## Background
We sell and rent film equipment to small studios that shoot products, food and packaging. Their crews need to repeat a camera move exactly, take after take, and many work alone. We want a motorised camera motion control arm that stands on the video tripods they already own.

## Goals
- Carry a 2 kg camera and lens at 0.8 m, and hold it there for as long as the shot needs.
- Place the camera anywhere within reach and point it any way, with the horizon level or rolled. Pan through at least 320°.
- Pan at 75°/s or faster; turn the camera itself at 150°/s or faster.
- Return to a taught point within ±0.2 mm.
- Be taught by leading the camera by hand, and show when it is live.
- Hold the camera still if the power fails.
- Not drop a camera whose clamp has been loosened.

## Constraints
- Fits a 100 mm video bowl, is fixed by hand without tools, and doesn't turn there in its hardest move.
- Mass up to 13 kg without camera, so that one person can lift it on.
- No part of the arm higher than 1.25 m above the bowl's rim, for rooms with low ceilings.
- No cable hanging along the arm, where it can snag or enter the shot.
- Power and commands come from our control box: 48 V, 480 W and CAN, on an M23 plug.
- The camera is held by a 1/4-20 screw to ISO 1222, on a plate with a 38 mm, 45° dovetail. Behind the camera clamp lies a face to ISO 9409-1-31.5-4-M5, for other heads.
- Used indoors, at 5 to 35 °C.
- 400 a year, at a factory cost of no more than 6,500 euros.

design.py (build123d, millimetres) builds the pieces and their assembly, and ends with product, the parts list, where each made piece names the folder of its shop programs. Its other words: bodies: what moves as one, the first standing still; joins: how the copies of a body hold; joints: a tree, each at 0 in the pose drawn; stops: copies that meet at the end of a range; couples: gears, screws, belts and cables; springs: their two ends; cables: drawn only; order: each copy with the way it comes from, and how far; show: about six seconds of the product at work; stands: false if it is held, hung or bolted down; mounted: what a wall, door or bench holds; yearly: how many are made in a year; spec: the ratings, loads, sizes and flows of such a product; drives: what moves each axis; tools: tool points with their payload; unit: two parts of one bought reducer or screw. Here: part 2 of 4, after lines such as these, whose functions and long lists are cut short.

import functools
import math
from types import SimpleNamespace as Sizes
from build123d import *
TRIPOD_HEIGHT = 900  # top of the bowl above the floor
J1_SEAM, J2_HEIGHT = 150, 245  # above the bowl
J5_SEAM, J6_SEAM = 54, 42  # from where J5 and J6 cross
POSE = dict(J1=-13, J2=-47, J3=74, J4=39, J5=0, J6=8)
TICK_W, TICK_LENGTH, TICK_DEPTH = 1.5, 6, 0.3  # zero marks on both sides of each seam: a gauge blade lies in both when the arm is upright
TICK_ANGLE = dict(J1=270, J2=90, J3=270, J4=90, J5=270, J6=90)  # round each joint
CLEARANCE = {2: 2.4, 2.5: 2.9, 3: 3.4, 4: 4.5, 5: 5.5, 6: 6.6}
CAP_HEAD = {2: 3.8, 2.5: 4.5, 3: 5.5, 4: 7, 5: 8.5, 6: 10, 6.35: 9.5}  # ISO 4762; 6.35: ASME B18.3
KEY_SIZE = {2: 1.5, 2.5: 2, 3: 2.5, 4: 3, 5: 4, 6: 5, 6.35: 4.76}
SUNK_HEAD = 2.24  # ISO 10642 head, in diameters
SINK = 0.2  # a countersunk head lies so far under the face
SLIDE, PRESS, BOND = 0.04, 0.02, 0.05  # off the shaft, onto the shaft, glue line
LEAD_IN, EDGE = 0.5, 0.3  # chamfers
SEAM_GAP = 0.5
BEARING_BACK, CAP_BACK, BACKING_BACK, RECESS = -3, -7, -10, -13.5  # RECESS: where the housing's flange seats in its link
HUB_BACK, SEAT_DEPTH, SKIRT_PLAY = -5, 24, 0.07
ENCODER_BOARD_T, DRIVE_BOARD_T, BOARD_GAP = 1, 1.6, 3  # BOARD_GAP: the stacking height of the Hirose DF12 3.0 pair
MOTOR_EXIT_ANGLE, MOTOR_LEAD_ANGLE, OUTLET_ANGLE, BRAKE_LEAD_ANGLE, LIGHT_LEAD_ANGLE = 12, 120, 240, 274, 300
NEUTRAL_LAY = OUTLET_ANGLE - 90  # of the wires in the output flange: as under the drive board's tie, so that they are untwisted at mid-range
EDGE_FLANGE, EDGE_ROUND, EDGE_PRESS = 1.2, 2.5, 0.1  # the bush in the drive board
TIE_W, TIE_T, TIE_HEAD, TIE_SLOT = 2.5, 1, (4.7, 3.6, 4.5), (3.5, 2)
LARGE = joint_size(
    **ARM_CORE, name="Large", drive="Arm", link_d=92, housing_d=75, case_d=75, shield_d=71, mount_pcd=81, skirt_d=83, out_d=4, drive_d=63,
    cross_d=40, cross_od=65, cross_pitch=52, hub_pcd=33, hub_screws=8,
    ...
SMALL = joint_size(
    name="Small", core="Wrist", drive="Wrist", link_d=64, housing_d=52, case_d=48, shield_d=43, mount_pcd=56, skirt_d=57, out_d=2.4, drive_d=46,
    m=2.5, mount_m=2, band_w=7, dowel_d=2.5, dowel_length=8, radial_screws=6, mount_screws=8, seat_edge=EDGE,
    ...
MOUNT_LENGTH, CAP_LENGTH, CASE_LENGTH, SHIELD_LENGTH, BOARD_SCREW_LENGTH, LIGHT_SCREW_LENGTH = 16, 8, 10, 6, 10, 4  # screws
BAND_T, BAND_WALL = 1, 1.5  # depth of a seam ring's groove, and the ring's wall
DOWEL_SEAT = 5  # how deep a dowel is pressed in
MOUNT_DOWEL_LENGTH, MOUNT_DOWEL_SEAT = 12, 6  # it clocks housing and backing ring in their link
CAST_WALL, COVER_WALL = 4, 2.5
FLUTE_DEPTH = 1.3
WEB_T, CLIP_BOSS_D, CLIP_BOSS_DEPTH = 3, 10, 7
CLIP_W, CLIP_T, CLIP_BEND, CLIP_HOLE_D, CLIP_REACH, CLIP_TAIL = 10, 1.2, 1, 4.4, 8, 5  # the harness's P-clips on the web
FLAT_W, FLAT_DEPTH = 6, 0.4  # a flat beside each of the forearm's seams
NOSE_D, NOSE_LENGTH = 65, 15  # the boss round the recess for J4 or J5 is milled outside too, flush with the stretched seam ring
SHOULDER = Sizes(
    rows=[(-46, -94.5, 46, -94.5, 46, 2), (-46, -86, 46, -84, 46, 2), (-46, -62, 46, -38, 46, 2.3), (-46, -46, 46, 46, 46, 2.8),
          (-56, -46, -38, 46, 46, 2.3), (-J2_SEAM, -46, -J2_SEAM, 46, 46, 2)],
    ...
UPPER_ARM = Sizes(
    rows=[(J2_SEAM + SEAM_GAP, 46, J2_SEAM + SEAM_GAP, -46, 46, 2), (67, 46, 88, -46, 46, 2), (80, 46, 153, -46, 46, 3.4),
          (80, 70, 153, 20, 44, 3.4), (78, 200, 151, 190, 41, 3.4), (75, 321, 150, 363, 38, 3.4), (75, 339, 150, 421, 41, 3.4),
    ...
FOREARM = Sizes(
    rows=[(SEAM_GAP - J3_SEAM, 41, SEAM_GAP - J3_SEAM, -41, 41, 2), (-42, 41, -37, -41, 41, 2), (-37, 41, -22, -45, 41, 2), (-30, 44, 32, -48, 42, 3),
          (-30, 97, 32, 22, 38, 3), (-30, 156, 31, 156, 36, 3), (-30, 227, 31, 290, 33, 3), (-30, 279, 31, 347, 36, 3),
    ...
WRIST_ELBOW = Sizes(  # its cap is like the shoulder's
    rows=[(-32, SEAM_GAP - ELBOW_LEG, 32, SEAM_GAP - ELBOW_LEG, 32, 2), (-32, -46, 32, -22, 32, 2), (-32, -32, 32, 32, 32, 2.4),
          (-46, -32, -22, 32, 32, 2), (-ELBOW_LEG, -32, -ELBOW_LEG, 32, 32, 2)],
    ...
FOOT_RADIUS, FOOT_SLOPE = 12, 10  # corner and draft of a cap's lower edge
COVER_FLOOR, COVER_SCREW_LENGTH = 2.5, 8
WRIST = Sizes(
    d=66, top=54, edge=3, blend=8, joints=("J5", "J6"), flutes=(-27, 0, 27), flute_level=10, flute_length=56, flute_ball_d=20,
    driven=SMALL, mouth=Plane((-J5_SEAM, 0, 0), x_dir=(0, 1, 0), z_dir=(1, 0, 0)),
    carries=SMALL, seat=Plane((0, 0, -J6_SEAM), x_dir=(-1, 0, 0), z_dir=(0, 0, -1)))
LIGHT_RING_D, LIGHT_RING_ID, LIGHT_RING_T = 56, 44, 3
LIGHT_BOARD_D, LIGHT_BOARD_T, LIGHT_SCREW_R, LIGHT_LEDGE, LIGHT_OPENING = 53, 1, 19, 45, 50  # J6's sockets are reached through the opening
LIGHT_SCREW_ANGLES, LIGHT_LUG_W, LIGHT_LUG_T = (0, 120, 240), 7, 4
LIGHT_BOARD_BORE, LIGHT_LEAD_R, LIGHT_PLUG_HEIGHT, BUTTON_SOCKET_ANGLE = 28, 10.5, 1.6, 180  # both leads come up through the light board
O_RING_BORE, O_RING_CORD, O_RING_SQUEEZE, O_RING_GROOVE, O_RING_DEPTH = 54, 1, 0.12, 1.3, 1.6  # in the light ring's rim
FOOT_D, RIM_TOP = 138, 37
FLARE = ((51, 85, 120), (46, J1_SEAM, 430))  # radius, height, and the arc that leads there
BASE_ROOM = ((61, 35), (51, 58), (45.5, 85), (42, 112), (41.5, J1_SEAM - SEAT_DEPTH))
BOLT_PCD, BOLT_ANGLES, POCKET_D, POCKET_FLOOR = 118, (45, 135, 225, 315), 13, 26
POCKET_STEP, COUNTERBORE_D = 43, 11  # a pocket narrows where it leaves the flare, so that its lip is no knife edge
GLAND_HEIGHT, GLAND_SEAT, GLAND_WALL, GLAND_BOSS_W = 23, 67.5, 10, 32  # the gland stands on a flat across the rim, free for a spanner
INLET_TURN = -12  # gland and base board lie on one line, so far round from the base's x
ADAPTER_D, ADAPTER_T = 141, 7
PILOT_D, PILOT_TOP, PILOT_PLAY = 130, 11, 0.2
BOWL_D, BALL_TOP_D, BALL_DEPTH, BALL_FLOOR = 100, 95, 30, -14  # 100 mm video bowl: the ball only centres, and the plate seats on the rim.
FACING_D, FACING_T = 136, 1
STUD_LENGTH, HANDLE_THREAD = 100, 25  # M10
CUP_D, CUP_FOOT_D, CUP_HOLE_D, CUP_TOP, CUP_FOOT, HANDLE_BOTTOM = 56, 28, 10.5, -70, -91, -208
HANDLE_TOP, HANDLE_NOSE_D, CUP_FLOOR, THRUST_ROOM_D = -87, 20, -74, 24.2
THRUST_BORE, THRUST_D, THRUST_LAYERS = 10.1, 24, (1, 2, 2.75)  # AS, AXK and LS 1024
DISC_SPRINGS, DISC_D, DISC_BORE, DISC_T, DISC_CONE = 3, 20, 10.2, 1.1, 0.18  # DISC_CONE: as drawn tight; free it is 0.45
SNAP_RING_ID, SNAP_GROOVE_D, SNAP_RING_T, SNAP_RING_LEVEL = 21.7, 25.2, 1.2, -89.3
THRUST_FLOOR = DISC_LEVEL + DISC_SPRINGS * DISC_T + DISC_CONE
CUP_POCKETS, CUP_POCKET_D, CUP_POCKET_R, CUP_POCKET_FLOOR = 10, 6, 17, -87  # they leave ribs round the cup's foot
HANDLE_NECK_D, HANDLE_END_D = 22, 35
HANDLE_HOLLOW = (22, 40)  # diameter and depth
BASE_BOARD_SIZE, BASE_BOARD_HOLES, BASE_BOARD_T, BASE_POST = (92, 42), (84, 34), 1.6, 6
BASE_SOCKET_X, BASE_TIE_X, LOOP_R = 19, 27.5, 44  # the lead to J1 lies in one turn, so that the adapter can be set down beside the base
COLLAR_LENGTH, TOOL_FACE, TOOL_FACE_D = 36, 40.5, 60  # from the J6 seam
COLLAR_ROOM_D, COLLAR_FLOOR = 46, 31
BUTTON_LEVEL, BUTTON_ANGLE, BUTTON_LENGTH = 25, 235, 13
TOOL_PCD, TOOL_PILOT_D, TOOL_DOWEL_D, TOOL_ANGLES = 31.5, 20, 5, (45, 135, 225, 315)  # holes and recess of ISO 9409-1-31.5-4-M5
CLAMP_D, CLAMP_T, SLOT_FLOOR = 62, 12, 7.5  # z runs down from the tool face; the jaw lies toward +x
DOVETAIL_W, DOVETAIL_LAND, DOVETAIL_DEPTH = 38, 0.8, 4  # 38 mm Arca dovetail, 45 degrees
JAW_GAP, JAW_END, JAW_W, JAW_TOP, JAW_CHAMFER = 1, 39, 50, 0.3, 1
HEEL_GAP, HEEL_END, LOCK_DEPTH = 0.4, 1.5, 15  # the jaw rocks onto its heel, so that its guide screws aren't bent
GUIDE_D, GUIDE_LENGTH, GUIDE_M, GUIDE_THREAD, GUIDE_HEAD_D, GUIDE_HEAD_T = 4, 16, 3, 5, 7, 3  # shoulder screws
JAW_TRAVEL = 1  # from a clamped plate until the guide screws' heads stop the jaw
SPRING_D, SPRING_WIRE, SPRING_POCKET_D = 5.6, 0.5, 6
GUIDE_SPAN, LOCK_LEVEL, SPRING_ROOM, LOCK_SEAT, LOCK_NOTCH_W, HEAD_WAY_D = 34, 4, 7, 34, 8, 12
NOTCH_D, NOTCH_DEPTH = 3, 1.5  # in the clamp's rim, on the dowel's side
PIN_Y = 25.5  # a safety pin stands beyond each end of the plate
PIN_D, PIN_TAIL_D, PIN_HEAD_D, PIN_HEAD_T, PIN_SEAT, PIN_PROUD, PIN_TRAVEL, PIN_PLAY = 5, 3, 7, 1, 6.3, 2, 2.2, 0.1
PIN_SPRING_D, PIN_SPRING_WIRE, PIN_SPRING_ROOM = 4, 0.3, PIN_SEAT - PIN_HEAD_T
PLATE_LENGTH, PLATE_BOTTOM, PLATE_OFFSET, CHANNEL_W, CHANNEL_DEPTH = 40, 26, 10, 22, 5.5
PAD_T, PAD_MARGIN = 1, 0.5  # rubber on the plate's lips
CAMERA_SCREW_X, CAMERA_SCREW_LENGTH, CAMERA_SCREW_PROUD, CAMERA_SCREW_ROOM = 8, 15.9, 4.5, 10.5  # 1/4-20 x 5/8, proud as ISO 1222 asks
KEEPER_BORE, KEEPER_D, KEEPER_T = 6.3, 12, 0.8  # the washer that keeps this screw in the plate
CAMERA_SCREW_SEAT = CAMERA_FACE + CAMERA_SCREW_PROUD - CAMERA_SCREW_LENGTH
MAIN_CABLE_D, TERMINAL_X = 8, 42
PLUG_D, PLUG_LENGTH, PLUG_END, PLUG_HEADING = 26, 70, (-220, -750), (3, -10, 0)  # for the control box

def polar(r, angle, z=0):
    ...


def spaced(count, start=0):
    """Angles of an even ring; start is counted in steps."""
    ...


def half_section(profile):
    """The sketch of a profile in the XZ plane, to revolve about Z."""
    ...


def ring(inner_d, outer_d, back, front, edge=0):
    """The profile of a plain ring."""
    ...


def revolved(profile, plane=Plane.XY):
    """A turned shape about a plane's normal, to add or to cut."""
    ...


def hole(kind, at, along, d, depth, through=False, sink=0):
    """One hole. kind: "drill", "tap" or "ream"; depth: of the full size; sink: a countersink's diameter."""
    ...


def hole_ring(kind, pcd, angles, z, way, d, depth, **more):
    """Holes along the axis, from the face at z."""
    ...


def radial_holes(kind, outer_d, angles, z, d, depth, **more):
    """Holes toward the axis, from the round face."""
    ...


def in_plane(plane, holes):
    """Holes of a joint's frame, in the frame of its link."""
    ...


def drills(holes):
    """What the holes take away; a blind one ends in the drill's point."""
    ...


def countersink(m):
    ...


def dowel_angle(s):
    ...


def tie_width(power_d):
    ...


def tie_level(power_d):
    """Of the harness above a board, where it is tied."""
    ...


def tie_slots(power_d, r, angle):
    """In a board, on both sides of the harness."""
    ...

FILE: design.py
def make_motor_encoder_ring(s):
    """A cup: its rim lies round the output's ring, in one plane with it, and its hub holds the tail bearing. A puller takes it by its rim."""
    hub, inside, front, rim = s.brake_hub_d / 2 - 0.5, s.output_ring_d / 2 + 1, s.brake_back - 0.5, s.motor_ring_d / 2
    bore, seat, floor = s.ring_seat_d / 2, (s.tail_od - PRESS / 2) / 2, s.tail_back + s.tail_w
    with BuildPart() as cup:
        revolve(half_section([(bore, s.ring_seat_front), (hub, s.ring_seat_front), (hub, front), (rim, front, 1), (rim, s.ring_face),
                              (inside, s.ring_face), (inside, s.tail_back), (seat, s.tail_back, 0.2), (seat, floor), (bore, floor)]), Axis.Z)
    return cup.part


def make_output_encoder_ring(s):
    """It is pressed on until its lip meets the wire tube's end."""
    bore, lip, rim, front = (s.tube_od - PRESS) / 2, s.tube_id / 2, s.output_ring_d / 2, s.tail_back - 0.3
    with BuildPart() as disc:
        revolve(half_section([(lip, s.ring_face), (rim, s.ring_face, 0.2), (rim, front, 0.2), (bore, front, 0.2), (bore, s.tube_back), (lip, s.tube_back)]), Axis.Z)
    return disc.part


def make_cable_insert(s, wires):
    """Slit rubber in the output flange's bore: it grips the harness, so that the twist stays in the tube. wires: diameters and offsets."""
    with BuildPart() as insert:
        with BuildSketch(Plane.XY.offset(s.hub_front)):
            Circle(s.insert_d / 2)
            for wire_d, y in wires:
                with Locations((0, y)):
                    Circle(wire_d / 2, mode=Mode.SUBTRACT)
            with Locations((0, wires[-1][1])):
                Rectangle(0.3, s.insert_d, align=(Align.CENTER, Align.MIN), mode=Mode.SUBTRACT)
        extrude(amount=s.output_face - s.hub_front)
    return insert.part


def make_cable_tie(power_d):
    """Round a harness that runs along x, and through the board under z = 0."""
    width, top = tie_width(power_d), tie_level(power_d) + power_d / 2
    with BuildPart() as tie:
        with BuildSketch(Plane.YZ):
            with Locations((0, (top - DRIVE_BOARD_T) / 2)):
                RectangleRounded(width + 2 * TIE_T, top + DRIVE_BOARD_T + 2 * TIE_T, TIE_T + 0.3)
                RectangleRounded(width, top + DRIVE_BOARD_T, 0.3, mode=Mode.SUBTRACT)
        extrude(amount=TIE_W / 2, both=True)
        with Locations((0, width / 2, EDGE_FLANGE + 0.1)):
            Box(*TIE_HEAD, align=(Align.CENTER, Align.MIN, Align.MIN))
    return tie.part


# ================================================================ standard parts
def make_cap_screw(m, length):
    """ISO 4762"""
    with BuildPart() as screw:
        revolve(half_section([(0, -length), (m / 2, -length, 0.12 * m), (m / 2, 0), (CAP_HEAD[m] / 2, 0), (CAP_HEAD[m] / 2, m, 0.1 * m), (0, m)]), Axis.Z)
        with BuildSketch(Plane.XY.offset(m)):
            RegularPolygon(KEY_SIZE[m] / 2, 6, major_radius=False)
        extrude(amount=-0.55 * m, mode=Mode.SUBTRACT)
    return screw.part


def make_sunk_screw(m, length):
    """ISO 10642"""
    head = SUNK_HEAD * m / 2
    with BuildPart() as screw:
        revolve(half_section([(0, -length), (m / 2, -length, 0.1 * m), (m / 2, m / 2 - head), (head, 0), (0, 0)]), Axis.Z)
        with BuildSketch():
            RegularPolygon(0.32 * m, 6, major_radius=False)
        extrude(amount=-0.44 * m, mode=Mode.SUBTRACT)
    return screw.part


def make_dowel(d, length):
    """ISO 2338"""
    with BuildPart() as dowel:
        revolve(half_section([(0, 0), (d / 2, 0, 0.1 * d), (d / 2, length, 0.1 * d), (0, length)]), Axis.Z)
    return dowel.part


def standoff_thread(m, length):
    """Lengths of a standoff's stud and of its socket."""
    return 1.5 * m + 0.5, min(3 * m, length - 1)


def make_standoff(m, length):
    stud, socket = standoff_thread(m, length)
    with BuildPart() as standoff:
        with BuildSketch():
            RegularPolygon((CAP_HEAD[m] + 0.2 * (m == 2)) / 2, 6, major_radius=False)
        extrude(amount=length)
        Cylinder(m / 2, stud, align=(Align.CENTER, Align.CENTER, Align.MAX))
        with Locations((0, 0, length)):
            Hole(m / 2, socket)
    return standoff.part


def make_spacer():
    with BuildPart() as spacer:
        revolve(half_section(ring(2.2, 4, 0, BOARD_GAP)), Axis.Z)
    return spacer.part


def make_guide_screw():
    """Shoulder screw; its head stands on z = 0, and its shoulder seats on the clamp's body."""
    shoulder, thread_r, end = GUIDE_D / 2, GUIDE_M / 2, -GUIDE_LENGTH - GUIDE_THREAD
    with BuildPart() as screw:
        revolve(half_section([(0, end), (thread_r, end, 0.3), (thread_r, -GUIDE_LENGTH), (shoulder, -GUIDE_LENGTH), (shoulder, 0),
                              (GUIDE_HEAD_D / 2, 0), (GUIDE_HEAD_D / 2, GUIDE_HEAD_T, EDGE), (0, GUIDE_HEAD_T)]), Axis.Z)
        with BuildSketch(Plane.XY.offset(GUIDE_HEAD_T)):
            RegularPolygon(1, 6, major_radius=False)
        extrude(amount=-1.6, mode=Mode.SUBTRACT)
    return screw.part


def make_retaining_washer():
    with BuildPart() as washer:
        revolve(half_section(ring(KEEPER_BORE, KEEPER_D, 0, KEEPER_T)), Axis.Z)
    return washer.part


def clip_screw_x(d):
    return d / 2 + CLIP_REACH


def make_clip(d):
    """P-clip for a harness that runs along y; its legs lie on z = 0."""
    r, bend, end = (d + CLIP_T) / 2, CLIP_BEND + CLIP_T / 2, clip_screw_x(d) + CLIP_TAIL
    loop, leg = r + CLIP_T / 2, 1.5 * CLIP_T
    fall = math.asin((loop - leg - bend) / (r + bend))
    knee = (r + bend) * math.cos(fall)
    with BuildPart() as clip:
        with BuildLine(Plane.XZ) as path:
            Line((end, CLIP_T / 2), (0, CLIP_T / 2))
            CenterArc((0, loop), r, -90, -270 - math.degrees(fall))
            CenterArc((knee, leg + bend), bend, 180 - math.degrees(fall), 90 + math.degrees(fall))
            Line((knee, leg), (end, leg))
        with BuildSketch(Plane((end, 0, CLIP_T / 2), x_dir=(0, 1, 0), z_dir=(-1, 0, 0))):
            Rectangle(CLIP_W, CLIP_T - 0.04)
        sweep(path=path.line)
        with Locations((clip_screw_x(d), 0)):
            Cylinder(CLIP_HOLE_D / 2, 10, mode=Mode.SUBTRACT)
    return clip.part


def make_stud():
    with BuildPart() as stud:
        revolve(half_section([(0, 0), (5, 0), (5, -STUD_LENGTH, 0.6), (0, -STUD_LENGTH)]), Axis.Z)
    return stud.part


def make_thrust_bearing():
    """A needle cage between a thin and a thick washer"""
    with BuildPart() as bearing:
        for k, (t, inset) in enumerate(zip(THRUST_LAYERS, (0, 1, 0))):
            with BuildSketch(Plane.XY.offset(sum(THRUST_LAYERS[:k]))):
                Circle(THRUST_D / 2 - inset)
                Circle(THRUST_BORE / 2 + inset, mode=Mode.SUBTRACT)
            extrude(amount=t)
    return bearing.part


def make_disc_spring():
    with BuildPart() as spring:
        revolve(half_section([(DISC_BORE / 2, 0), (DISC_D / 2, DISC_CONE), (DISC_D / 2, DISC_CONE + DISC_T), (DISC_BORE / 2, DISC_T)]), Axis.Z)
    return spring.part


def make_snap_ring():
    with BuildPart() as snap_ring:
        revolve(half_section(ring(SNAP_RING_ID, SNAP_GROOVE_D, 0, SNAP_RING_T)), Axis.Z, 335)
    return snap_ring.part


def make_gland():
    """M16 x 1.5 for an 8 mm cable"""
    with BuildPart() as gland:
        revolve(half_section([(4, -GLAND_WALL), (8, -GLAND_WALL, 0.8), (8, 0), (8.5, 0), (8.5, 16, 2), (4, 16)]), Axis.Z)
        for level, height in ((0, 3), (6, 6)):
            with BuildSketch(Plane.XY.offset(level)):
                RegularPolygon(9, 6, major_radius=False)
                Circle(8, mode=Mode.SUBTRACT)
            extrude(amount=height)
    return gland.part


def make_plug():
    """M23, power and signals."""
    r = PLUG_D / 2
    with BuildPart() as plug:
        revolve(half_section([(0, 10), (MAIN_CABLE_D / 2, 10), (MAIN_CABLE_D / 2, 0), (r - 4, 0, 2), (r - 4, 14), (r - 1.5, 18), (r - 1.5, PLUG_LENGTH - 18), (r, PLUG_LENGTH - 18, 1),
                              (r, PLUG_LENGTH, 1), (r - 2, PLUG_LENGTH), (r - 2, PLUG_LENGTH - 12), (0, PLUG_LENGTH - 12)]), Axis.Z)
    return plug.part


def make_button():
    """Push button with an M8 x 1 barrel."""
    with BuildPart() as button:
        revolve(half_section([(0, -BUTTON_LENGTH), (3, -BUTTON_LENGTH), (3, -10), (4, -10, 0.5), (4, 0), (4.75, 0), (4.75, 1, EDGE), (3.5, 1), (3.5, 2), (2, 3.5, 0, -1.6), (0, 3.5)]), Axis.Z)
    return button.part


# ================================================================ limbs
def stations(limb, wall=0.0):
    """Sections along a curve that rounds the rows' corners: inner point, outer point, half width, fullness. With wall: of the room inside."""
    rows, out = limb.rows, []
    middles = [rows[0], *([(p + q) / 2 for p, q in zip(a, b)] for a, b in zip(rows[1:-2], rows[2:-1])), rows[-1]]
    for start, corner, end in zip(middles, rows[1:], middles[1:]):
        steps = 6 if math.dist(start[2:4], end[2:4]) > 35 else 3
        for t in [k / steps for k in range(steps + (end is rows[-1]))]:
            xi, zi, xo, zo, half, n = [(1 - t) ** 2 * a + 2 * t * (1 - t) * b + t * t * c for a, b, c in zip(start, corner, end)]
            dxi, dzi, dxo, dzo = [(1 - t) * (b - a) + t * (c - b) for a, b, c in zip(start[:4], corner, end)]
            inner = Vector(xi, 0, zi) + Vector(dzi, 0, -dxi).normalized() * wall
            outer = Vector(xo, 0, zo) - Vector(dzo, 0, -dxo).normalized() * wall
            out.append((inner, outer, half - wall, n))
    return out


def flute_depth(limb, angle, point):
    """The flutes run along the cover and fade out before its edge."""
    ease = lambda v: math.sin(math.pi / 2 * min(max(v, 0), 1)) ** 2
    fade = ease((point.X - limb.split - 4) / 10) * (1 if limb.foot is None else ease((point.Z - limb.foot - 12) / 35))
    return FLUTE_DEPTH * fade * sum(ease(1 - 2 * abs(angle - a) / limb.flute_w) for a in limb.flutes)


def section(limb, inner, outer, half, n, fluted):
    """The outline across a limb: a full outer half and an elliptic inner one."""
    centre, across, edges = (inner + outer) / 2, (outer - inner) / 2, []
    for side, power, count in ((1, n, 52 if fluted else 14), (-1, 2, 10)):
        points = []
        for angle in [180 * k / count - 90 for k in range(count + 1)]:
            c, s = math.cos(math.radians(angle)), math.sin(math.radians(angle))
            ray = (across * c + Vector(0, half * s, 0)) * side / (abs(c) ** power + abs(s) ** power) ** (1 / power)
            points.append(centre + ray - ray.normalized() * (flute_depth(limb, angle, centre + ray) if fluted and side > 0 else 0))
        way = across * (side * math.pi / count)
        edges.append(Edge.make_spline(points, [way, -way], parameters=list(range(count + 1)), scale=False))
    return Wire(edges)


def lofted(limb, wall=0.0, fluted=True):
    """A limb's skin; with wall, the room inside it."""
    if (wall, fluted) not in (made := vars(limb).setdefault("lofts", {})):
        made[wall, fluted] = Solid.make_loft([section(limb, *row, fluted and bool(limb.flutes)) for row in stations(limb, wall)])
    return made[wall, fluted]


def cover_side(limb, back=0.0):
    """All that lies beyond the split between casting and cover; back moves the split toward the casting."""
    x, far = limb.split - back, 700
    with BuildPart() as side:
        with BuildSketch(Plane.XZ) as outline:
            if limb.foot is None:
                Polygon((x, -far), (x + far, -far), (x + far, far), (x, far), align=None)
            else:
                Polygon((x, limb.foot - back), (x + far, limb.foot - back - far * math.tan(math.radians(FOOT_SLOPE))), (x + far, far), (x, far), align=None)
                fillet(outline.vertices().group_by(Axis.X)[0].sort_by(Axis.Y)[0], FOOT_RADIUS + back)
        extrude(amount=100, both=True)
    return side.part


def cover_screws(limb):
    return [(side * y, z) for y, z in limb.screws for side in (1, -1)]


def screw_pads(limb):
    """In the casting, under the cover's screws; each runs out to the wall."""
    with BuildPart() as pads:
        with BuildSketch(Plane.YZ.offset(limb.split - limb.boss_depth)):
            with Locations([(y + math.copysign(8, y), z) for y, z in cover_screws(limb)]):
                SlotCenterToCenter(16, 2 * limb.m + 2)
        extrude(amount=limb.boss_depth + 4)
    return pads.part


def clip_screws(limb):
    return [(clip_screw_x(limb.clip_d), z) for z in limb.clips]


def web(limb):
    """It closes a long link at the split, and has a boss under each clip; drawn on past the split, where it is milled."""
    with BuildPart() as plate:
        with BuildSketch(Plane.YZ.offset(limb.split - WEB_T)):
            Rectangle(2 * limb.driven.link_d, 3 * limb.seat.origin.Z)
            for z, d in limb.windows:
                with Locations((0, z)):
                    Circle(d / 2, mode=Mode.SUBTRACT)
        extrude(amount=WEB_T + 2)
        with BuildSketch(Plane.YZ.offset(limb.split)):
            with Locations(clip_screws(limb)):
                Circle(CLIP_BOSS_D / 2)
        extrude(amount=-CLIP_BOSS_DEPTH)
    return plate.part


def neck_diameters(link):
    """The cored holes in a link's mouth and in its seat."""
    return link.driven.skirt_d - 4 * link.driven.dowel_d - 3, link.carries.housing_d - 4


def collars(link, pad):
    """The thick rings in which mouth and seat are machined."""
    mouth_d, seat_d = neck_diameters(link)
    return [revolved(ring(mouth_d, link.driven.link_d + 2 * pad, -2, link.driven.output_face + 6), link.mouth),
            revolved(ring(seat_d, link.carries.link_d + 2 * pad, -SEAT_DEPTH, 2), link.seat)]


def limb_room(limb, wall=CAST_WALL):
    """What the core leaves hollow."""
    room = lofted(limb, wall, False).cut(*collars(limb, limb.pad)).cut(*screw_pads(limb).solids())
    return room.cut(web(limb)) if limb.windows else room


def seat_nose(limb):
    """The boss round a wrist joint's recess; it runs out into the cast skin."""
    r, inside, end = NOSE_D / 2, SMALL.mount_pcd / 2, 1 - SEAT_DEPTH
    return revolved([(inside, 0), (r, 0), (r, -NOSE_LENGTH), (r - 1, end), (inside, end)], limb.seat)


def rim_diameter(limb):
    """Outside, at a limb's seat."""
    return NOSE_D if limb.carries is SMALL else limb.carries.link_d


def mark_plane(frame, d, angle, level, way):
    """On a link's skin beside a joint: it looks outward, and its x runs away from the seam."""
    return Plane(frame.from_local_coords(polar(d / 2, angle, level)), x_dir=frame.z_dir * way, z_dir=frame.from_local_coords(polar(1, angle)) - frame.origin)


def mark_planes(link, seat_d, turn=0):
    """Of a link's two zero marks: beyond the seam ring at its mouth, and at the rim of its seat."""
    s, (before, after) = link.driven, link.joints
    return [mark_plane(link.mouth, s.link_d, TICK_ANGLE[before] + turn, SEAM_GAP + s.band_w, 1), mark_plane(link.seat, seat_d, TICK_ANGLE[after] + turn, 0, -1)]


def ticks(planes):
    with BuildPart() as slots:
        with BuildSketch(*[plane.offset(-TICK_DEPTH) for plane in planes]):
            SlotOverall(2 * TICK_LENGTH, TICK_W)
        extrude(amount=4)
    return slots.solids()


def flat_planes(limb):
    """Opposite the zero marks."""
    return mark_planes(limb, rim_diameter(limb), 180) * limb.flats


def seam_flats(limb):
    return [plane.location * Solid.make_box(FLAT_W + 2, 50, 5, Plane((-2, -25, -FLAT_DEPTH))) for plane in flat_planes(limb)]


def mouth_cuts(link):
    """The bore that goes over an output flange, and the seam ring's groove."""
    s = link.driven
    return [revolved([(0, -1), (s.skirt_d / 2 + LEAD_IN, -1), (s.skirt_d / 2 + LEAD_IN, SEAM_GAP), (s.skirt_d / 2, SEAM_GAP + LEAD_IN), (s.skirt_d / 2, s.output_face), (0, s.output_face)], link.mouth),
            revolved(ring(s.link_d - 2 * BAND_T, s.link_d + 8, -1, SEAM_GAP + s.band_w), link.mouth)]


def mouth_holes(s, link_d):
    groove_d = link_d - 2 * BAND_T
    return [*hole_ring("drill", 2 * s.dowel_r, [0], s.output_face, 1, s.dowel_d + 0.1, 3.5),
            *radial_holes("drill", groove_d, spaced(s.radial_screws, 0.5), s.screw_level, CLEARANCE[s.m], (groove_d - s.skirt_d) / 2, through=True, sink=countersink(s.m))]


def seat_cut(s, plane):
    """The recess and the pilot bore for a module."""
    return revolved([(0, 1), (s.recess_d / 2 + s.seat_edge, 1), (s.recess_d / 2 + s.seat_edge, 0), (s.recess_d / 2, -s.seat_edge), (s.recess_d / 2, RECESS),
                     (s.housing_d / 2, RECESS, LEAD_IN), (s.housing_d / 2, -SEAT_DEPTH - 1), (0, -SEAT_DEPTH - 1)], plane)


def seat_holes(s):
    kind, fit = ("drill", BOND) if s is SMALL else ("ream", -PRESS)  # the wrist's dowel lies close to the pilot bore, and is bonded
    return [*hole_ring("tap", s.mount_pcd, spaced(s.mount_screws), RECESS, -1, s.mount_m, MOUNT_LENGTH + RECESS - BEARING_BACK + 1),
            *hole_ring(kind, s.mount_pcd, [dowel_angle(s)], RECESS, -1, s.mount_m + fit, MOUNT_DOWEL_SEAT)]


def joint_holes(link):
    return in_plane(link.mouth, mouth_holes(link.driven, link.driven.link_d)) + in_plane(link.seat, seat_holes(link.carries))


def cover_holes(limb):
    through = limb.boss_depth < 10
    return [hole("tap", (limb.split, y, z), (-1, 0, 0), limb.m, limb.boss_depth if through else 6.5, through) for y, z in cover_screws(limb)]


def clip_holes(limb):
    return [hole("tap", (limb.split, y, z), (-1, 0, 0), 4, CLIP_BOSS_DEPTH, through=True) for y, z in clip_screws(limb)]


def make_limb(limb):
    """Shoulder, upper arm, forearm or wrist elbow: a hollow casting, milled off where its cover lies."""
    with BuildPart() as casting:
        add(lofted(limb))
        add(cover_side(limb), mode=Mode.SUBTRACT)
        add(limb_room(limb), mode=Mode.SUBTRACT)
        if limb.carries is SMALL:
            add(seat_nose(limb))
        add([*mouth_cuts(limb), seat_cut(limb.carries, limb.seat)], mode=Mode.SUBTRACT)
        add(drills(joint_holes(limb) + cover_holes(limb) + clip_holes(limb)), mode=Mode.SUBTRACT)
        add([*ticks(mark_planes(limb, rim_diameter(limb))), *seam_flats(limb)], mode=Mode.SUBTRACT)
    return casting.part


def screw_planes(limb):
    return [Plane((limb.split, y, z), z_dir=(1, 0, 0)) for y, z in cover_screws(limb)]


def cover_wells(limb):
    """The drafted holes in which a cover's screws lie."""
    hole_r, well = CLEARANCE[limb.m] / 2, CAP_HEAD[limb.m] / 2 + 0.2
    return [revolved([(0, -1), (hole_r, -1), (hole_r, COVER_FLOOR), (well, COVER_FLOOR), (well + 0.65, 35), (0, 35)], plane) for plane in screw_planes(limb)]


def cover_room(limb):
    """The hollow of a cover, less the drafted bosses round its screws."""
    boss = CAP_HEAD[limb.m] / 2 + 1.5
    return lofted(limb, COVER_WALL).cut(*[revolved([(0, -1), (boss, -1), (boss + 0.7, 35), (0, 35)], plane) for plane in screw_planes(limb)])


def make_cover(limb):
    """The moulded outer side of a limb."""
    with BuildPart() as cover:
        add(lofted(limb))
        add(cover_side(limb), mode=Mode.INTERSECT)
        add(cover_room(limb), mode=Mode.SUBTRACT)
        add(cover_wells(limb), mode=Mode.SUBTRACT)
    return cover.part


# ================================================================ wrist, collar and clamp
@functools.cache
def wrist_skin():
    r, boss = WRIST.d / 2, SMALL.link_d / 2
    with BuildPart() as skin:
        revolve(half_section([(0, -J6_SEAM), (r, -J6_SEAM), (r, WRIST.top - WRIST.edge), (r - WRIST.edge, WRIST.top, 0, -WRIST.edge), (0, WRIST.top)]), Axis.Z)
        with BuildSketch(WRIST.mouth.offset(SEAM_GAP)):
            Circle(boss)
        extrude(amount=J5_SEAM - SEAM_GAP)
        fillet(skin.edges().filter_by(GeomType.BSPLINE), WRIST.blend)
    return skin.part


def wrist_room():
    """What the core leaves hollow."""
    r, (mouth_d, seat_d), collar = WRIST.d / 2 - CAST_WALL, neck_diameters(WRIST), SEAT_DEPTH - J6_SEAM
    with BuildPart() as room:
        revolve(half_section([(0, -J6_SEAM - 1), (seat_d / 2, -J6_SEAM - 1), (seat_d / 2, collar), (r, collar, 1.5), (r, LIGHT_LEDGE - LIGHT_LUG_T, 1.5),
                              (LIGHT_OPENING / 2, LIGHT_LEDGE - LIGHT_LUG_T), (LIGHT_OPENING / 2, WRIST.top + 1), (0, WRIST.top + 1)]), Axis.Z)
        with BuildSketch(Plane.XY.offset(LIGHT_LEDGE - LIGHT_LUG_T)):
            with PolarLocations(LIGHT_SCREW_R + 5, len(LIGHT_SCREW_ANGLES), LIGHT_SCREW_ANGLES[0]):
                SlotCenterToCenter(10, LIGHT_LUG_W)  # lugs for the light board, with stock on top
        extrude(amount=LIGHT_LUG_T + 2, mode=Mode.SUBTRACT)
        with BuildSketch(WRIST.mouth.offset(-1)):
            Circle(mouth_d / 2)
        extrude(amount=SMALL.output_face + 8)
        with BuildSketch(WRIST.mouth.offset(SMALL.output_face + 6)):
            with Locations((0, 4)):
                Circle(mouth_d / 2 - 5.5)  # the harness's way, above the J6 collar
        extrude(amount=J5_SEAM - SMALL.output_face - 6)
    return room.part


def light_holes():
    return hole_ring("tap", 2 * LIGHT_SCREW_R, LIGHT_SCREW_ANGLES, LIGHT_LEDGE, -1, 2, LIGHT_LUG_T, through=True)


def flute_arcs():
    """A ball runs along an arc for each of the wrist's flutes: the arc's plane, whose x points to the flute's middle, and its radius."""
    sweep_r = round(WRIST.flute_length**2 / (8 * FLUTE_DEPTH))
    return [(Plane(polar(WRIST.d / 2 - FLUTE_DEPTH + sweep_r, a, WRIST.flute_level), x_dir=polar(-1, a), z_dir=polar(1, a + 90)), sweep_r - WRIST.flute_ball_d / 2) for a in WRIST.flutes]


def make_wrist_housing():
    step = WRIST.top - LIGHT_RING_T
    with BuildPart() as wrist:
        add(wrist_skin())
        add(wrist_room(), mode=Mode.SUBTRACT)
        revolve(half_section([(0, LIGHT_LEDGE), (LIGHT_BOARD_D / 2 + 0.5, LIGHT_LEDGE), (LIGHT_BOARD_D / 2 + 0.5, step), (LIGHT_RING_D / 2, step),
                              (LIGHT_RING_D / 2, WRIST.top - EDGE), (LIGHT_RING_D / 2 + EDGE, WRIST.top), (0, WRIST.top)]), Axis.Z, mode=Mode.SUBTRACT)
        add([*mouth_cuts(WRIST), seat_cut(SMALL, WRIST.seat)], mode=Mode.SUBTRACT)
        add(drills(joint_holes(WRIST) + light_holes()), mode=Mode.SUBTRACT)
        add(ticks(mark_planes(WRIST, WRIST.d)), mode=Mode.SUBTRACT)
        for plane, r in flute_arcs():
            add(Solid.make_torus(r, WRIST.flute_ball_d / 2, plane), mode=Mode.SUBTRACT)
    return wrist.part


def light_ring_profile():
    outer, inner, back = (LIGHT_RING_D - 2 * BOND) / 2, LIGHT_RING_ID / 2, WRIST.top - LIGHT_RING_T
    return [(inner, WRIST.top, 0.2), (outer, WRIST.top, 0.2), (outer, back), (inner - 1.5, back), (inner - 1.5, back + 1), (inner, back + 1)]


def o_ring_groove():
    """Inner and outer diameter, back and front."""
    middle = WRIST.top - O_RING_DEPTH
    return O_RING_BORE + 2 * O_RING_SQUEEZE, LIGHT_RING_D, middle - O_RING_GROOVE / 2, middle + O_RING_GROOVE / 2


def make_light_ring():
    """An O-ring holds it in the wrist; a suction cup on the lid lifts both out."""
    with BuildPart() as light:
        revolve(half_section(light_ring_profile()), Axis.Z)
        revolve(half_section(ring(*o_ring_groove())), Axis.Z, mode=Mode.SUBTRACT)
    return light.part


def make_o_ring():
    with BuildPart() as o_ring:
        Torus((O_RING_BORE + O_RING_CORD) / 2, O_RING_CORD / 2)
    return o_ring.part


def wrist_lid_profile():
    r, back = (LIGHT_RING_ID - 2 * BOND) / 2, WRIST.top - LIGHT_RING_T + 1
    return [(0, WRIST.top + 1), (r, WRIST.top, 0, 240), (r, back), (0, back)]


def make_wrist_lid():
    """The crowned disc inside the light ring."""
    with BuildPart() as lid:
        revolve(half_section(wrist_lid_profile()), Axis.Z)
    return lid.part


def make_light_board():
    with BuildPart() as board:
        with BuildSketch():
            Circle(LIGHT_BOARD_D / 2)
            Circle(LIGHT_BOARD_BORE / 2, mode=Mode.SUBTRACT)
            with Locations([polar(LIGHT_SCREW_R, a) for a in LIGHT_SCREW_ANGLES]):
                Circle(1.1, mode=Mode.SUBTRACT)
        extrude(amount=LIGHT_BOARD_T)
    return board.part


def collar_profile():
    s, r, band = SMALL, WRIST.d / 2, SEAM_GAP + SMALL.band_w
    return [(s.skirt_d / 2, SEAM_GAP, LEAD_IN), (r - BAND_T, SEAM_GAP), (r - BAND_T, band), (r, band), (r, COLLAR_LENGTH, 1), (TOOL_FACE_D / 2, COLLAR_LENGTH),
            (TOOL_FACE_D / 2, TOOL_FACE, LEAD_IN), (TOOL_PILOT_D / 2, TOOL_FACE, LEAD_IN), (TOOL_PILOT_D / 2, COLLAR_FLOOR), (COLLAR_ROOM_D / 2, COLLAR_FLOOR),
            (COLLAR_ROOM_D / 2, s.output_face, EDGE), (s.skirt_d / 2, s.output_face)]


def collar_holes():
    return [*mouth_holes(SMALL, WRIST.d),
            *hole_ring("tap", TOOL_PCD, TOOL_ANGLES, TOOL_FACE, -1, 5, TOOL_FACE - COLLAR_FLOOR, through=True),
            *hole_ring("ream", TOOL_PCD, [180], TOOL_FACE, -1, TOOL_DOWEL_D - PRESS, DOWEL_SEAT),
            *radial_holes("tap", WRIST.d, [BUTTON_ANGLE], BUTTON_LEVEL, 8, (WRIST.d - COLLAR_ROOM_D) / 2 + 0.3, through=True)]


def collar_mark():
    return mark_plane(Plane.XY, WRIST.d, TICK_ANGLE["J6"], SEAM_GAP + SMALL.band_w, 1)


def make_collar():
    """On J6's output; it ends in the tool face."""
    with BuildPart() as collar:
        revolve(half_section(collar_profile()), Axis.Z)
        add([*drills(collar_holes()), *ticks([collar_mark()])], mode=Mode.SUBTRACT)
    return collar.part


FLANK = DOVETAIL_W / 2 + DOVETAIL_LAND  # where a jaw's flank meets the slot's floor
LIP = FLANK - (CLAMP_T - SLOT_FLOOR - 0.5)  # its tip
JAW_FACE = FLANK - 1
BODY_END, PLATE_NECK = JAW_FACE - JAW_GAP, SLOT_FLOOR + DOVETAIL_LAND + DOVETAIL_DEPTH
HEEL = BODY_END + HEEL_GAP
GUIDE_SEAT = BODY_END + GUIDE_LENGTH - JAW_TRAVEL  # in the jaw, where the guide screws' heads stop it


def clamp_body_profile():
    pilot = (TOOL_PILOT_D - SLIDE) / 2
    return [(0, -3), (pilot, -3, LEAD_IN), (pilot, 0), (CLAMP_D / 2, 0, LEAD_IN), (CLAMP_D / 2, CLAMP_T, LEAD_IN), (0, CLAMP_T)]

def clamp_body_holes():
    return [*hole_ring("drill", TOOL_PCD, TOOL_ANGLES, SLOT_FLOOR, -1, CLEARANCE[5], SLOT_FLOOR, through=True, sink=countersink(5)),
            *hole_ring("drill", TOOL_PCD, [180], 0, 1, TOOL_DOWEL_D + 0.1, 3.5),
            *hole_ring("drill", 2 * PIN_Y, (90, 270), SLOT_FLOOR, -1, PIN_D, SLOT_FLOOR - PIN_SEAT, through=True),
            hole("tap", (BODY_END, 0, LOCK_LEVEL), (-1, 0, 0), 4, LOCK_DEPTH),
            *[hole("tap", (BODY_END, side * GUIDE_SPAN / 2, LOCK_LEVEL), (-1, 0, 0), GUIDE_M, GUIDE_THREAD + 1) for side in (1, -1)]]


def make_clamp_body():
    with BuildPart() as body:
        revolve(half_section(clamp_body_profile()), Axis.Z)
        split(bisect_by=Plane.YZ.offset(BODY_END), keep=Keep.BOTTOM)
        with BuildSketch(Plane.XZ):
            Polygon((-LIP, CLAMP_T + 1), (-LIP, CLAMP_T - 0.5), (-FLANK, SLOT_FLOOR), (FLANK, SLOT_FLOOR), (FLANK, CLAMP_T + 1), align=None)
        extrude(amount=CLAMP_D, both=True, mode=Mode.SUBTRACT)
        with BuildSketch(Plane.XY.offset(SLOT_FLOOR)):
            with PolarLocations(TOOL_PCD / 2, len(TOOL_ANGLES), TOOL_ANGLES[0]):
                Circle(HEAD_WAY_D / 2)  # the screws' heads pass the lip
        extrude(amount=CLAMP_T, mode=Mode.SUBTRACT)
        with BuildSketch():
            with Locations((0, PIN_Y), (0, -PIN_Y)):
                Circle(PIN_HEAD_D / 2)  # for the safety pins; the tool face closes them
        extrude(amount=PIN_SEAT, mode=Mode.SUBTRACT)
        with BuildSketch():
            with Locations((-CLAMP_D / 2, 0)):
                Circle(NOTCH_D / 2)
        extrude(amount=NOTCH_DEPTH, mode=Mode.SUBTRACT)
        add(drills(clamp_body_holes()), mode=Mode.SUBTRACT)
    return body.part


def safety_pin_profile():
    """Its tail guides the spring, and stops on the tool face."""
    tail, stem, head, tip = PIN_TAIL_D / 2, (PIN_D - PIN_PLAY) / 2, (PIN_HEAD_D - PIN_PLAY) / 2, SLOT_FLOOR + PIN_PROUD
    return [(0, PIN_TRAVEL), (tail, PIN_TRAVEL, 0.2), (tail, PIN_SPRING_ROOM), (head, PIN_SPRING_ROOM), (head, PIN_SEAT), (stem, PIN_SEAT), (stem, tip, LEAD_IN), (0, tip)]


def make_safety_pin():
    with BuildPart() as pin:
        revolve(half_section(safety_pin_profile()), Axis.Z)
    return pin.part


def make_pin_spring():
    with BuildPart() as spring:
        revolve(half_section(ring(PIN_SPRING_D - 2 * PIN_SPRING_WIRE, PIN_SPRING_D, 0, PIN_SPRING_ROOM)), Axis.Z)
    return spring.part


def jaw_holes():
    return [hole("drill", (JAW_FACE, 0, LOCK_LEVEL), (1, 0, 0), CLEARANCE[4], LOCK_SEAT - JAW_FACE, through=True),
            *[hole("drill", (JAW_FACE, side * GUIDE_SPAN / 2, LOCK_LEVEL), (1, 0, 0), CLEARANCE[GUIDE_D], GUIDE_SEAT - JAW_FACE, through=True) for side in (1, -1)]]


def make_clamp_jaw():
    """Slides on two shoulder screws, whose heads stop it; the lock screw draws it onto the plate against a spring. Half a turn back lets the plate slide, while it still hangs in the dovetail."""
    with BuildPart() as jaw:
        with BuildSketch(Plane.XZ):
            Polygon((HEEL, JAW_TOP), (JAW_END, JAW_TOP), (JAW_END, CLAMP_T), (LIP, CLAMP_T), (LIP, CLAMP_T - 0.5), (FLANK, SLOT_FLOOR),
                    (JAW_FACE, SLOT_FLOOR), (JAW_FACE, HEEL_END), (HEEL, HEEL_END), align=None)
        extrude(amount=JAW_W / 2, both=True)
        chamfer(jaw.edges().filter_by(Axis.Z).group_by(Axis.X)[-1], JAW_CHAMFER)
        add(drills(jaw_holes()), mode=Mode.SUBTRACT)
        with BuildSketch(Plane((BODY_END, 0, LOCK_LEVEL), z_dir=(1, 0, 0))):
            Circle(SPRING_POCKET_D / 2)
        extrude(amount=SPRING_ROOM, mode=Mode.SUBTRACT)
        with BuildSketch(Plane.YZ.offset(LOCK_SEAT)):
            SlotCenterToCenter(2 * LOCK_LEVEL, LOCK_NOTCH_W, rotation=90)  # for the lock screw's head
        extrude(amount=JAW_END - LOCK_SEAT, mode=Mode.SUBTRACT)
        with BuildSketch(Plane.YZ.offset(GUIDE_SEAT)):
            with Locations((GUIDE_SPAN / 2, 0), (-GUIDE_SPAN / 2, 0)):
                SlotCenterToCenter(2 * LOCK_LEVEL, LOCK_NOTCH_W, rotation=90)  # for the guide screws' heads
        extrude(amount=JAW_END - GUIDE_SEAT, mode=Mode.SUBTRACT)
    return jaw.part


def make_jaw_spring():
    with BuildPart() as spring:
        revolve(half_section(ring(SPRING_D - 2 * SPRING_WIRE, SPRING_D, 0, SPRING_ROOM)), Axis.Z)
    return spring.part


def plate_holes():
    return [hole("drill", (CAMERA_SCREW_X, 0, PLATE_BOTTOM - CHANNEL_DEPTH), (0, 0, -1), CLEARANCE[6], PLATE_BOTTOM - CHANNEL_DEPTH - CAMERA_SCREW_SEAT, through=True)]


def make_camera_plate():
    """A block on a dovetail; the camera's base lies on the pads of its two lips. It fits the clamp either way round."""
    half = DOVETAIL_W / 2
    flank = [(half, SLOT_FLOOR), (half, SLOT_FLOOR + DOVETAIL_LAND), (half - DOVETAIL_DEPTH, PLATE_NECK)]
    with BuildPart() as plate:
        with BuildSketch(Plane.XZ):
            Polygon(*flank, *[(-x, z) for x, z in flank[::-1]], align=None)
            with Locations((PLATE_OFFSET, PLATE_NECK)):
                Rectangle(DOVETAIL_W, PLATE_BOTTOM - PLATE_NECK, align=(Align.CENTER, Align.MIN))
        extrude(amount=PLATE_LENGTH / 2, both=True)
        with BuildSketch(Plane.XY.offset(PLATE_BOTTOM)):
            Rectangle(2 * DOVETAIL_W, CHANNEL_W)
        extrude(amount=-CHANNEL_DEPTH, mode=Mode.SUBTRACT)
        with BuildSketch(Plane.XY.offset(SLOT_FLOOR)):
            with Locations((CAMERA_SCREW_X, 0)):
                Circle(CAMERA_SCREW_ROOM / 2)
        extrude(amount=CAMERA_SCREW_SEAT - SLOT_FLOOR, mode=Mode.SUBTRACT)
        add(drills(plate_holes()), mode=Mode.SUBTRACT)
    return plate.part


def pad_size():
    return DOVETAIL_W - 2 * PAD_MARGIN, (PLATE_LENGTH - CHANNEL_W) / 2 - 2 * PAD_MARGIN


def make_lip_pad():
    """Keeps the camera from turning on its screw"""
    with BuildPart() as pad:
        with BuildSketch():
            RectangleRounded(*pad_size(), PAD_T)
        extrude(amount=PAD_T)
    return pad.part


# ================================================================ base and tripod fitting
BASE_SEAT, INLET = Plane.XY.offset(J1_SEAM), Plane.XY.rotated((0, 0, INLET_TURN))
BASE_MARK = mark_plane(BASE_SEAT, LARGE.link_d, TICK_ANGLE["J1"], 0, -1)


def base_profile():
    """As turned: the outside, and the recess for the adapter's pilot."""
    return [(0, PILOT_TOP), (PILOT_D / 2, PILOT_TOP), (PILOT_D / 2, ADAPTER_T, LEAD_IN), (FOOT_D / 2, ADAPTER_T, LEAD_IN), (FOOT_D / 2, RIM_TOP),
            *[(r, z, 0, arc) for r, z, arc in FLARE], (0, J1_SEAM)]


def base_room():
    """What the core leaves hollow: it follows the flare, past the bolts' and the gland's bosses."""
    neck = LARGE.housing_d / 2 - 2
    with BuildPart() as room:
        revolve(half_section([(0, ADAPTER_T - 3), (BASE_ROOM[0][0] + 1, ADAPTER_T - 3), *BASE_ROOM, (neck, J1_SEAM - SEAT_DEPTH + 2), (neck, J1_SEAM + 3), (0, J1_SEAM + 3)]), Axis.Z)
        with BuildSketch():
            with PolarLocations(BOLT_PCD / 2 + 8, len(BOLT_ANGLES), BOLT_ANGLES[0]):
                SlotCenterToCenter(16, POCKET_D + 8)
            with PolarLocations(GLAND_SEAT + 2, 1, 180 + INLET_TURN):
                Rectangle(2 * GLAND_WALL + 4, GLAND_BOSS_W)
        extrude(amount=J1_SEAM / 2 + 10, mode=Mode.SUBTRACT)
    return room.part


def gland_hole():
    return hole("tap", (-GLAND_SEAT, 0, GLAND_HEIGHT), (1, 0, 0), 16, GLAND_WALL, through=True)


def base_holes():
    return [*in_plane(BASE_SEAT, seat_holes(LARGE)),
            *hole_ring("drill", BOLT_PCD, BOLT_ANGLES, PILOT_TOP, 1, CLEARANCE[6], POCKET_FLOOR - PILOT_TOP, through=True),
            *in_plane(INLET, [gland_hole()])]


def make_base():
    with BuildPart() as base:
        revolve(half_section(base_profile()), Axis.Z)
        add([base_room(), seat_cut(LARGE, BASE_SEAT)], mode=Mode.SUBTRACT)
        for d, floor in ((POCKET_D, POCKET_STEP), (COUNTERBORE_D, POCKET_FLOOR)):
            with BuildSketch(Plane.XY.offset(floor)):
                with PolarLocations(BOLT_PCD / 2, len(BOLT_ANGLES), BOLT_ANGLES[0]):
                    Circle(d / 2)
            extrude(amount=J1_SEAM, mode=Mode.SUBTRACT)
        split(bisect_by=Plane(INLET.x_dir * -GLAND_SEAT, z_dir=INLET.x_dir))
        add([*drills(base_holes()), *ticks([BASE_MARK])], mode=Mode.SUBTRACT)
    return base.part


def adapter_profile():
    """A plate with a half ball under it, hollowed from above."""
    centre = math.sqrt(BOWL_D**2 - BALL_TOP_D**2) / 2  # of the ball, above the bowl's rim
    pilot, tip = (PILOT_D - PILOT_PLAY) / 2, math.sqrt(BOWL_D**2 / 4 - (centre + BALL_DEPTH) ** 2)
    return [(0, BALL_FLOOR), (28, BALL_FLOOR), (40, -2), (40, PILOT_TOP, LEAD_IN), (pilot, PILOT_TOP, LEAD_IN), (pilot, ADAPTER_T), (ADAPTER_D / 2, ADAPTER_T, LEAD_IN),
            (ADAPTER_D / 2, 0, LEAD_IN), (BALL_TOP_D / 2, 0), (tip, -BALL_DEPTH, 0, BOWL_D / 2), (0, -BALL_DEPTH)]


def base_board_posts():
    return [(x * BASE_BOARD_HOLES[0] / 2, y * BASE_BOARD_HOLES[1] / 2) for x in (1, -1) for y in (1, -1)]


def adapter_holes():
    return [*hole_ring("tap", BOLT_PCD, BOLT_ANGLES, PILOT_TOP, -1, 6, PILOT_TOP, through=True),
            *in_plane(INLET, [hole("tap", (x, y, PILOT_TOP), (0, 0, -1), 3, 6) for x, y in base_board_posts()]),
            hole("tap", (0, 0, BALL_FLOOR), (0, 0, -1), 10, BALL_FLOOR + BALL_DEPTH, through=True)]


def make_adapter():
    with BuildPart() as adapter:
        revolve(half_section(adapter_profile()), Axis.Z)
        add(drills(adapter_holes()), mode=Mode.SUBTRACT)
    return adapter.part


def make_friction_facing():
    with BuildPart() as facing:
        revolve(half_section(ring(BOWL_D, FACING_D, -FACING_T, 0)), Axis.Z)
    return facing.part


def cup_washer_profile():
    r, room, bore = CUP_D / 2, THRUST_ROOM_D / 2, CUP_HOLE_D / 2
    return [(r - 3, CUP_TOP, LEAD_IN), (r, CUP_TOP, LEAD_IN), (r, CUP_TOP - 6), (CUP_FOOT_D / 2, CUP_FOOT), (room, CUP_FOOT, EDGE), (room, THRUST_FLOOR),
            (bore, THRUST_FLOOR, EDGE), (bore, CUP_FLOOR), (r - 3, CUP_FLOOR)]


def snap_groove():
    """Inner and outer diameter, back and front."""
    return THRUST_ROOM_D - 1, SNAP_GROOVE_D, SNAP_RING_LEVEL, SNAP_RING_LEVEL + SNAP_RING_T + 0.1


def make_cup_washer():
    """Its rim bears under the tripod's bowl."""
    with BuildPart() as cup:
        revolve(half_section(cup_washer_profile()), Axis.Z)
        revolve(half_section(ring(*snap_groove())), Axis.Z, mode=Mode.SUBTRACT)
        with BuildSketch(Plane.XY.offset(CUP_FOOT)):
            with PolarLocations(CUP_POCKET_R, CUP_POCKETS):
                Circle(CUP_POCKET_D / 2)
        extrude(amount=CUP_POCKET_FLOOR - CUP_FOOT, mode=Mode.SUBTRACT)
    return cup.part


def handle_profile():
    r, hollow, neck = HANDLE_HOLLOW[0] / 2, HANDLE_BOTTOM + HANDLE_HOLLOW[1], CUP_FOOT + 0.5
    return [(0, HANDLE_TOP), (HANDLE_NOSE_D / 2, HANDLE_TOP, EDGE), (HANDLE_NOSE_D / 2, neck), (HANDLE_NECK_D / 2, neck, EDGE),
            (HANDLE_END_D / 2, HANDLE_BOTTOM + 8), (HANDLE_END_D / 2, HANDLE_BOTTOM, 1), (r, HANDLE_BOTTOM, LEAD_IN), (r, hollow), (0, hollow)]


def handle_holes():
    """The thread, and the bore under it in which the stud runs on."""
    hollow = HANDLE_BOTTOM + HANDLE_HOLLOW[1]
    return [hole("tap", (0, 0, HANDLE_TOP), (0, 0, -1), 10, HANDLE_THREAD + 3),
            hole("drill", (0, 0, hollow), (0, 0, 1), CUP_HOLE_D, HANDLE_TOP - HANDLE_THREAD - hollow)]


def make_handle():
    with BuildPart() as handle:
        revolve(half_section(handle_profile()), Axis.Z)
        add(drills(handle_holes()), mode=Mode.SUBTRACT)
    return handle.part


def make_base_board():
    with BuildPart() as board:
        with BuildSketch():
            RectangleRounded(*BASE_BOARD_SIZE, 3)
            with Locations(base_board_posts()):
                Circle(1.6, mode=Mode.SUBTRACT)
            add(tie_slots(LARGE.in_d, BASE_TIE_X, 0), mode=Mode.SUBTRACT)
        extrude(amount=BASE_BOARD_T)
    return board.part


# ================================================================ where everything sits, and in which order
BASE_AT = Pos(0, 0, TRIPOD_HEIGHT) * Rot(0, 0, -POSE["J1"])
BASE, COLLAR = Sizes(carries=LARGE, seat=BASE_SEAT), Sizes(mouth=Plane.XY)
LINKS = {"base": BASE, "shoulder": SHOULDER, "upper arm": UPPER_ARM, "forearm": FOREARM, "wrist elbow": WRIST_ELBOW, "wrist": WRIST, "tool": COLLAR}
AT, JOINTS = {"base": BASE_AT}, []  # a joint's frame is "at" on the link before it and "out" on the link after it
for name, fixed, moving in zip(POSE, LINKS, list(LINKS)[1:]):
    seat = AT[fixed] * LINKS[fixed].seat.location
    JOINTS.append(Sizes(name=name, s=LINKS[fixed].carries, fixed=fixed, moving=moving, rotor=f"{name} rotor", at=seat, out=seat * Rot(0, 0, POSE[name])))
    AT[moving] = JOINTS[-1].out * LINKS[moving].mouth.location.inverse()
CLAMP_AT = AT["tool"] * Pos(0, 0, TOOL_FACE)
PINS_AT = {f"safety pin {k}": CLAMP_AT * Pos(0, y, 0) for k, y in enumerate((PIN_Y, -PIN_Y), 1)}
INLET_AT = BASE_AT * INLET.location
GLAND_AT = INLET_AT * Plane((-GLAND_SEAT, 0, GLAND_HEIGHT), z_dir=(-1, 0, 0)).location
BUTTON_AT = AT["tool"] * Plane(polar(WRIST.d / 2, BUTTON_ANGLE, BUTTON_LEVEL), z_dir=polar(1, BUTTON_ANGLE)).location
PLUG_AT = Plane((*PLUG_END, PLUG_D / 2), z_dir=PLUG_HEADING).location
FLIP = Rot(180, 0, 0)
PLACES, BODIES, JOINS, ORDER = {}, {body: [] for body in LINKS}, [], []


def point(frame, *local):
    return [round(v, 3) for v in (frame * Pos(*local)).position]


def way(frame, *local):
    return [round(v, 6) for v in ((frame * Pos(*local)).position - frame.position).normalized()]


def copies(piece, body, *places):
    """Gives a body copies of a piece, and tells their names."""
    first = len(PLACES.setdefault(piece, [])) + 1
    PLACES[piece] += places
    names = [f"{piece}-{first + k}" for k in range(len(places))]
    BODIES.setdefault(body, []).extend(names)
    return names


def step(names, frame, side=1, travel=130):
    """They come along the frame's z, from that side."""
    return {"put": names, "from": way(frame, 0, 0, side), "travel": travel}


def group(name, steps, frame, side=1):
    """Built aside, and put in as one."""
    return [{"group": name, "steps": steps}, step([f"@{name}"], frame, side)]


def around(frame, pcd, angles, z, side=1):
    return [frame * Pos(polar(pcd / 2, a, z)) * (FLIP if side < 0 else Pos()) for a in angles]


def screw_ring(piece, body, frame, pcd, angles, z, side=1, travel=40):
    return step(copies(piece, body, *around(frame, pcd, angles, z, side)), frame, side, travel)


def radial_screws(piece, body, frame, outer_d, angles, z):
    places = [frame * Plane(polar(outer_d / 2 - SINK, a, z), z_dir=polar(1, a)).location for a in angles]
    return [step(copies(piece, body, place), place, 1, 15) for place in places]


def join(how, first, *others):
    JOINS.extend([first[0], other[0], how] for other in others)


def outlet(j):
    """On the back of a drive board: x runs out to the harness's socket, and z away from the board."""
    return j.at * Rot(0, 0, OUTLET_ANGLE) * Pos(0, 0, j.s.drive_back) * FLIP


def lay_turn(j):
    """How far the line on which the wires lie side by side turns, once and for all, between a joint's output flange and their way in the next link."""
    mouth, across = LINKS[j.moving].mouth, LINKS[j.moving].seat.y_dir
    return (math.degrees(math.atan2(across.dot(mouth.y_dir), across.dot(mouth.x_dir))) - NEUTRAL_LAY + 180) % 360 - 180


def tie_step(power_d, body, place, board):
    """The open strap comes threaded through its board's slots; it is closed once the harness is plugged in."""
    tie = copies("Arm cable tie" if power_d == LARGE.out_d else "Wrist cable tie", body, place)
    join("tie", tie, board)
    return {"put": tie, "in_place": "tied"}
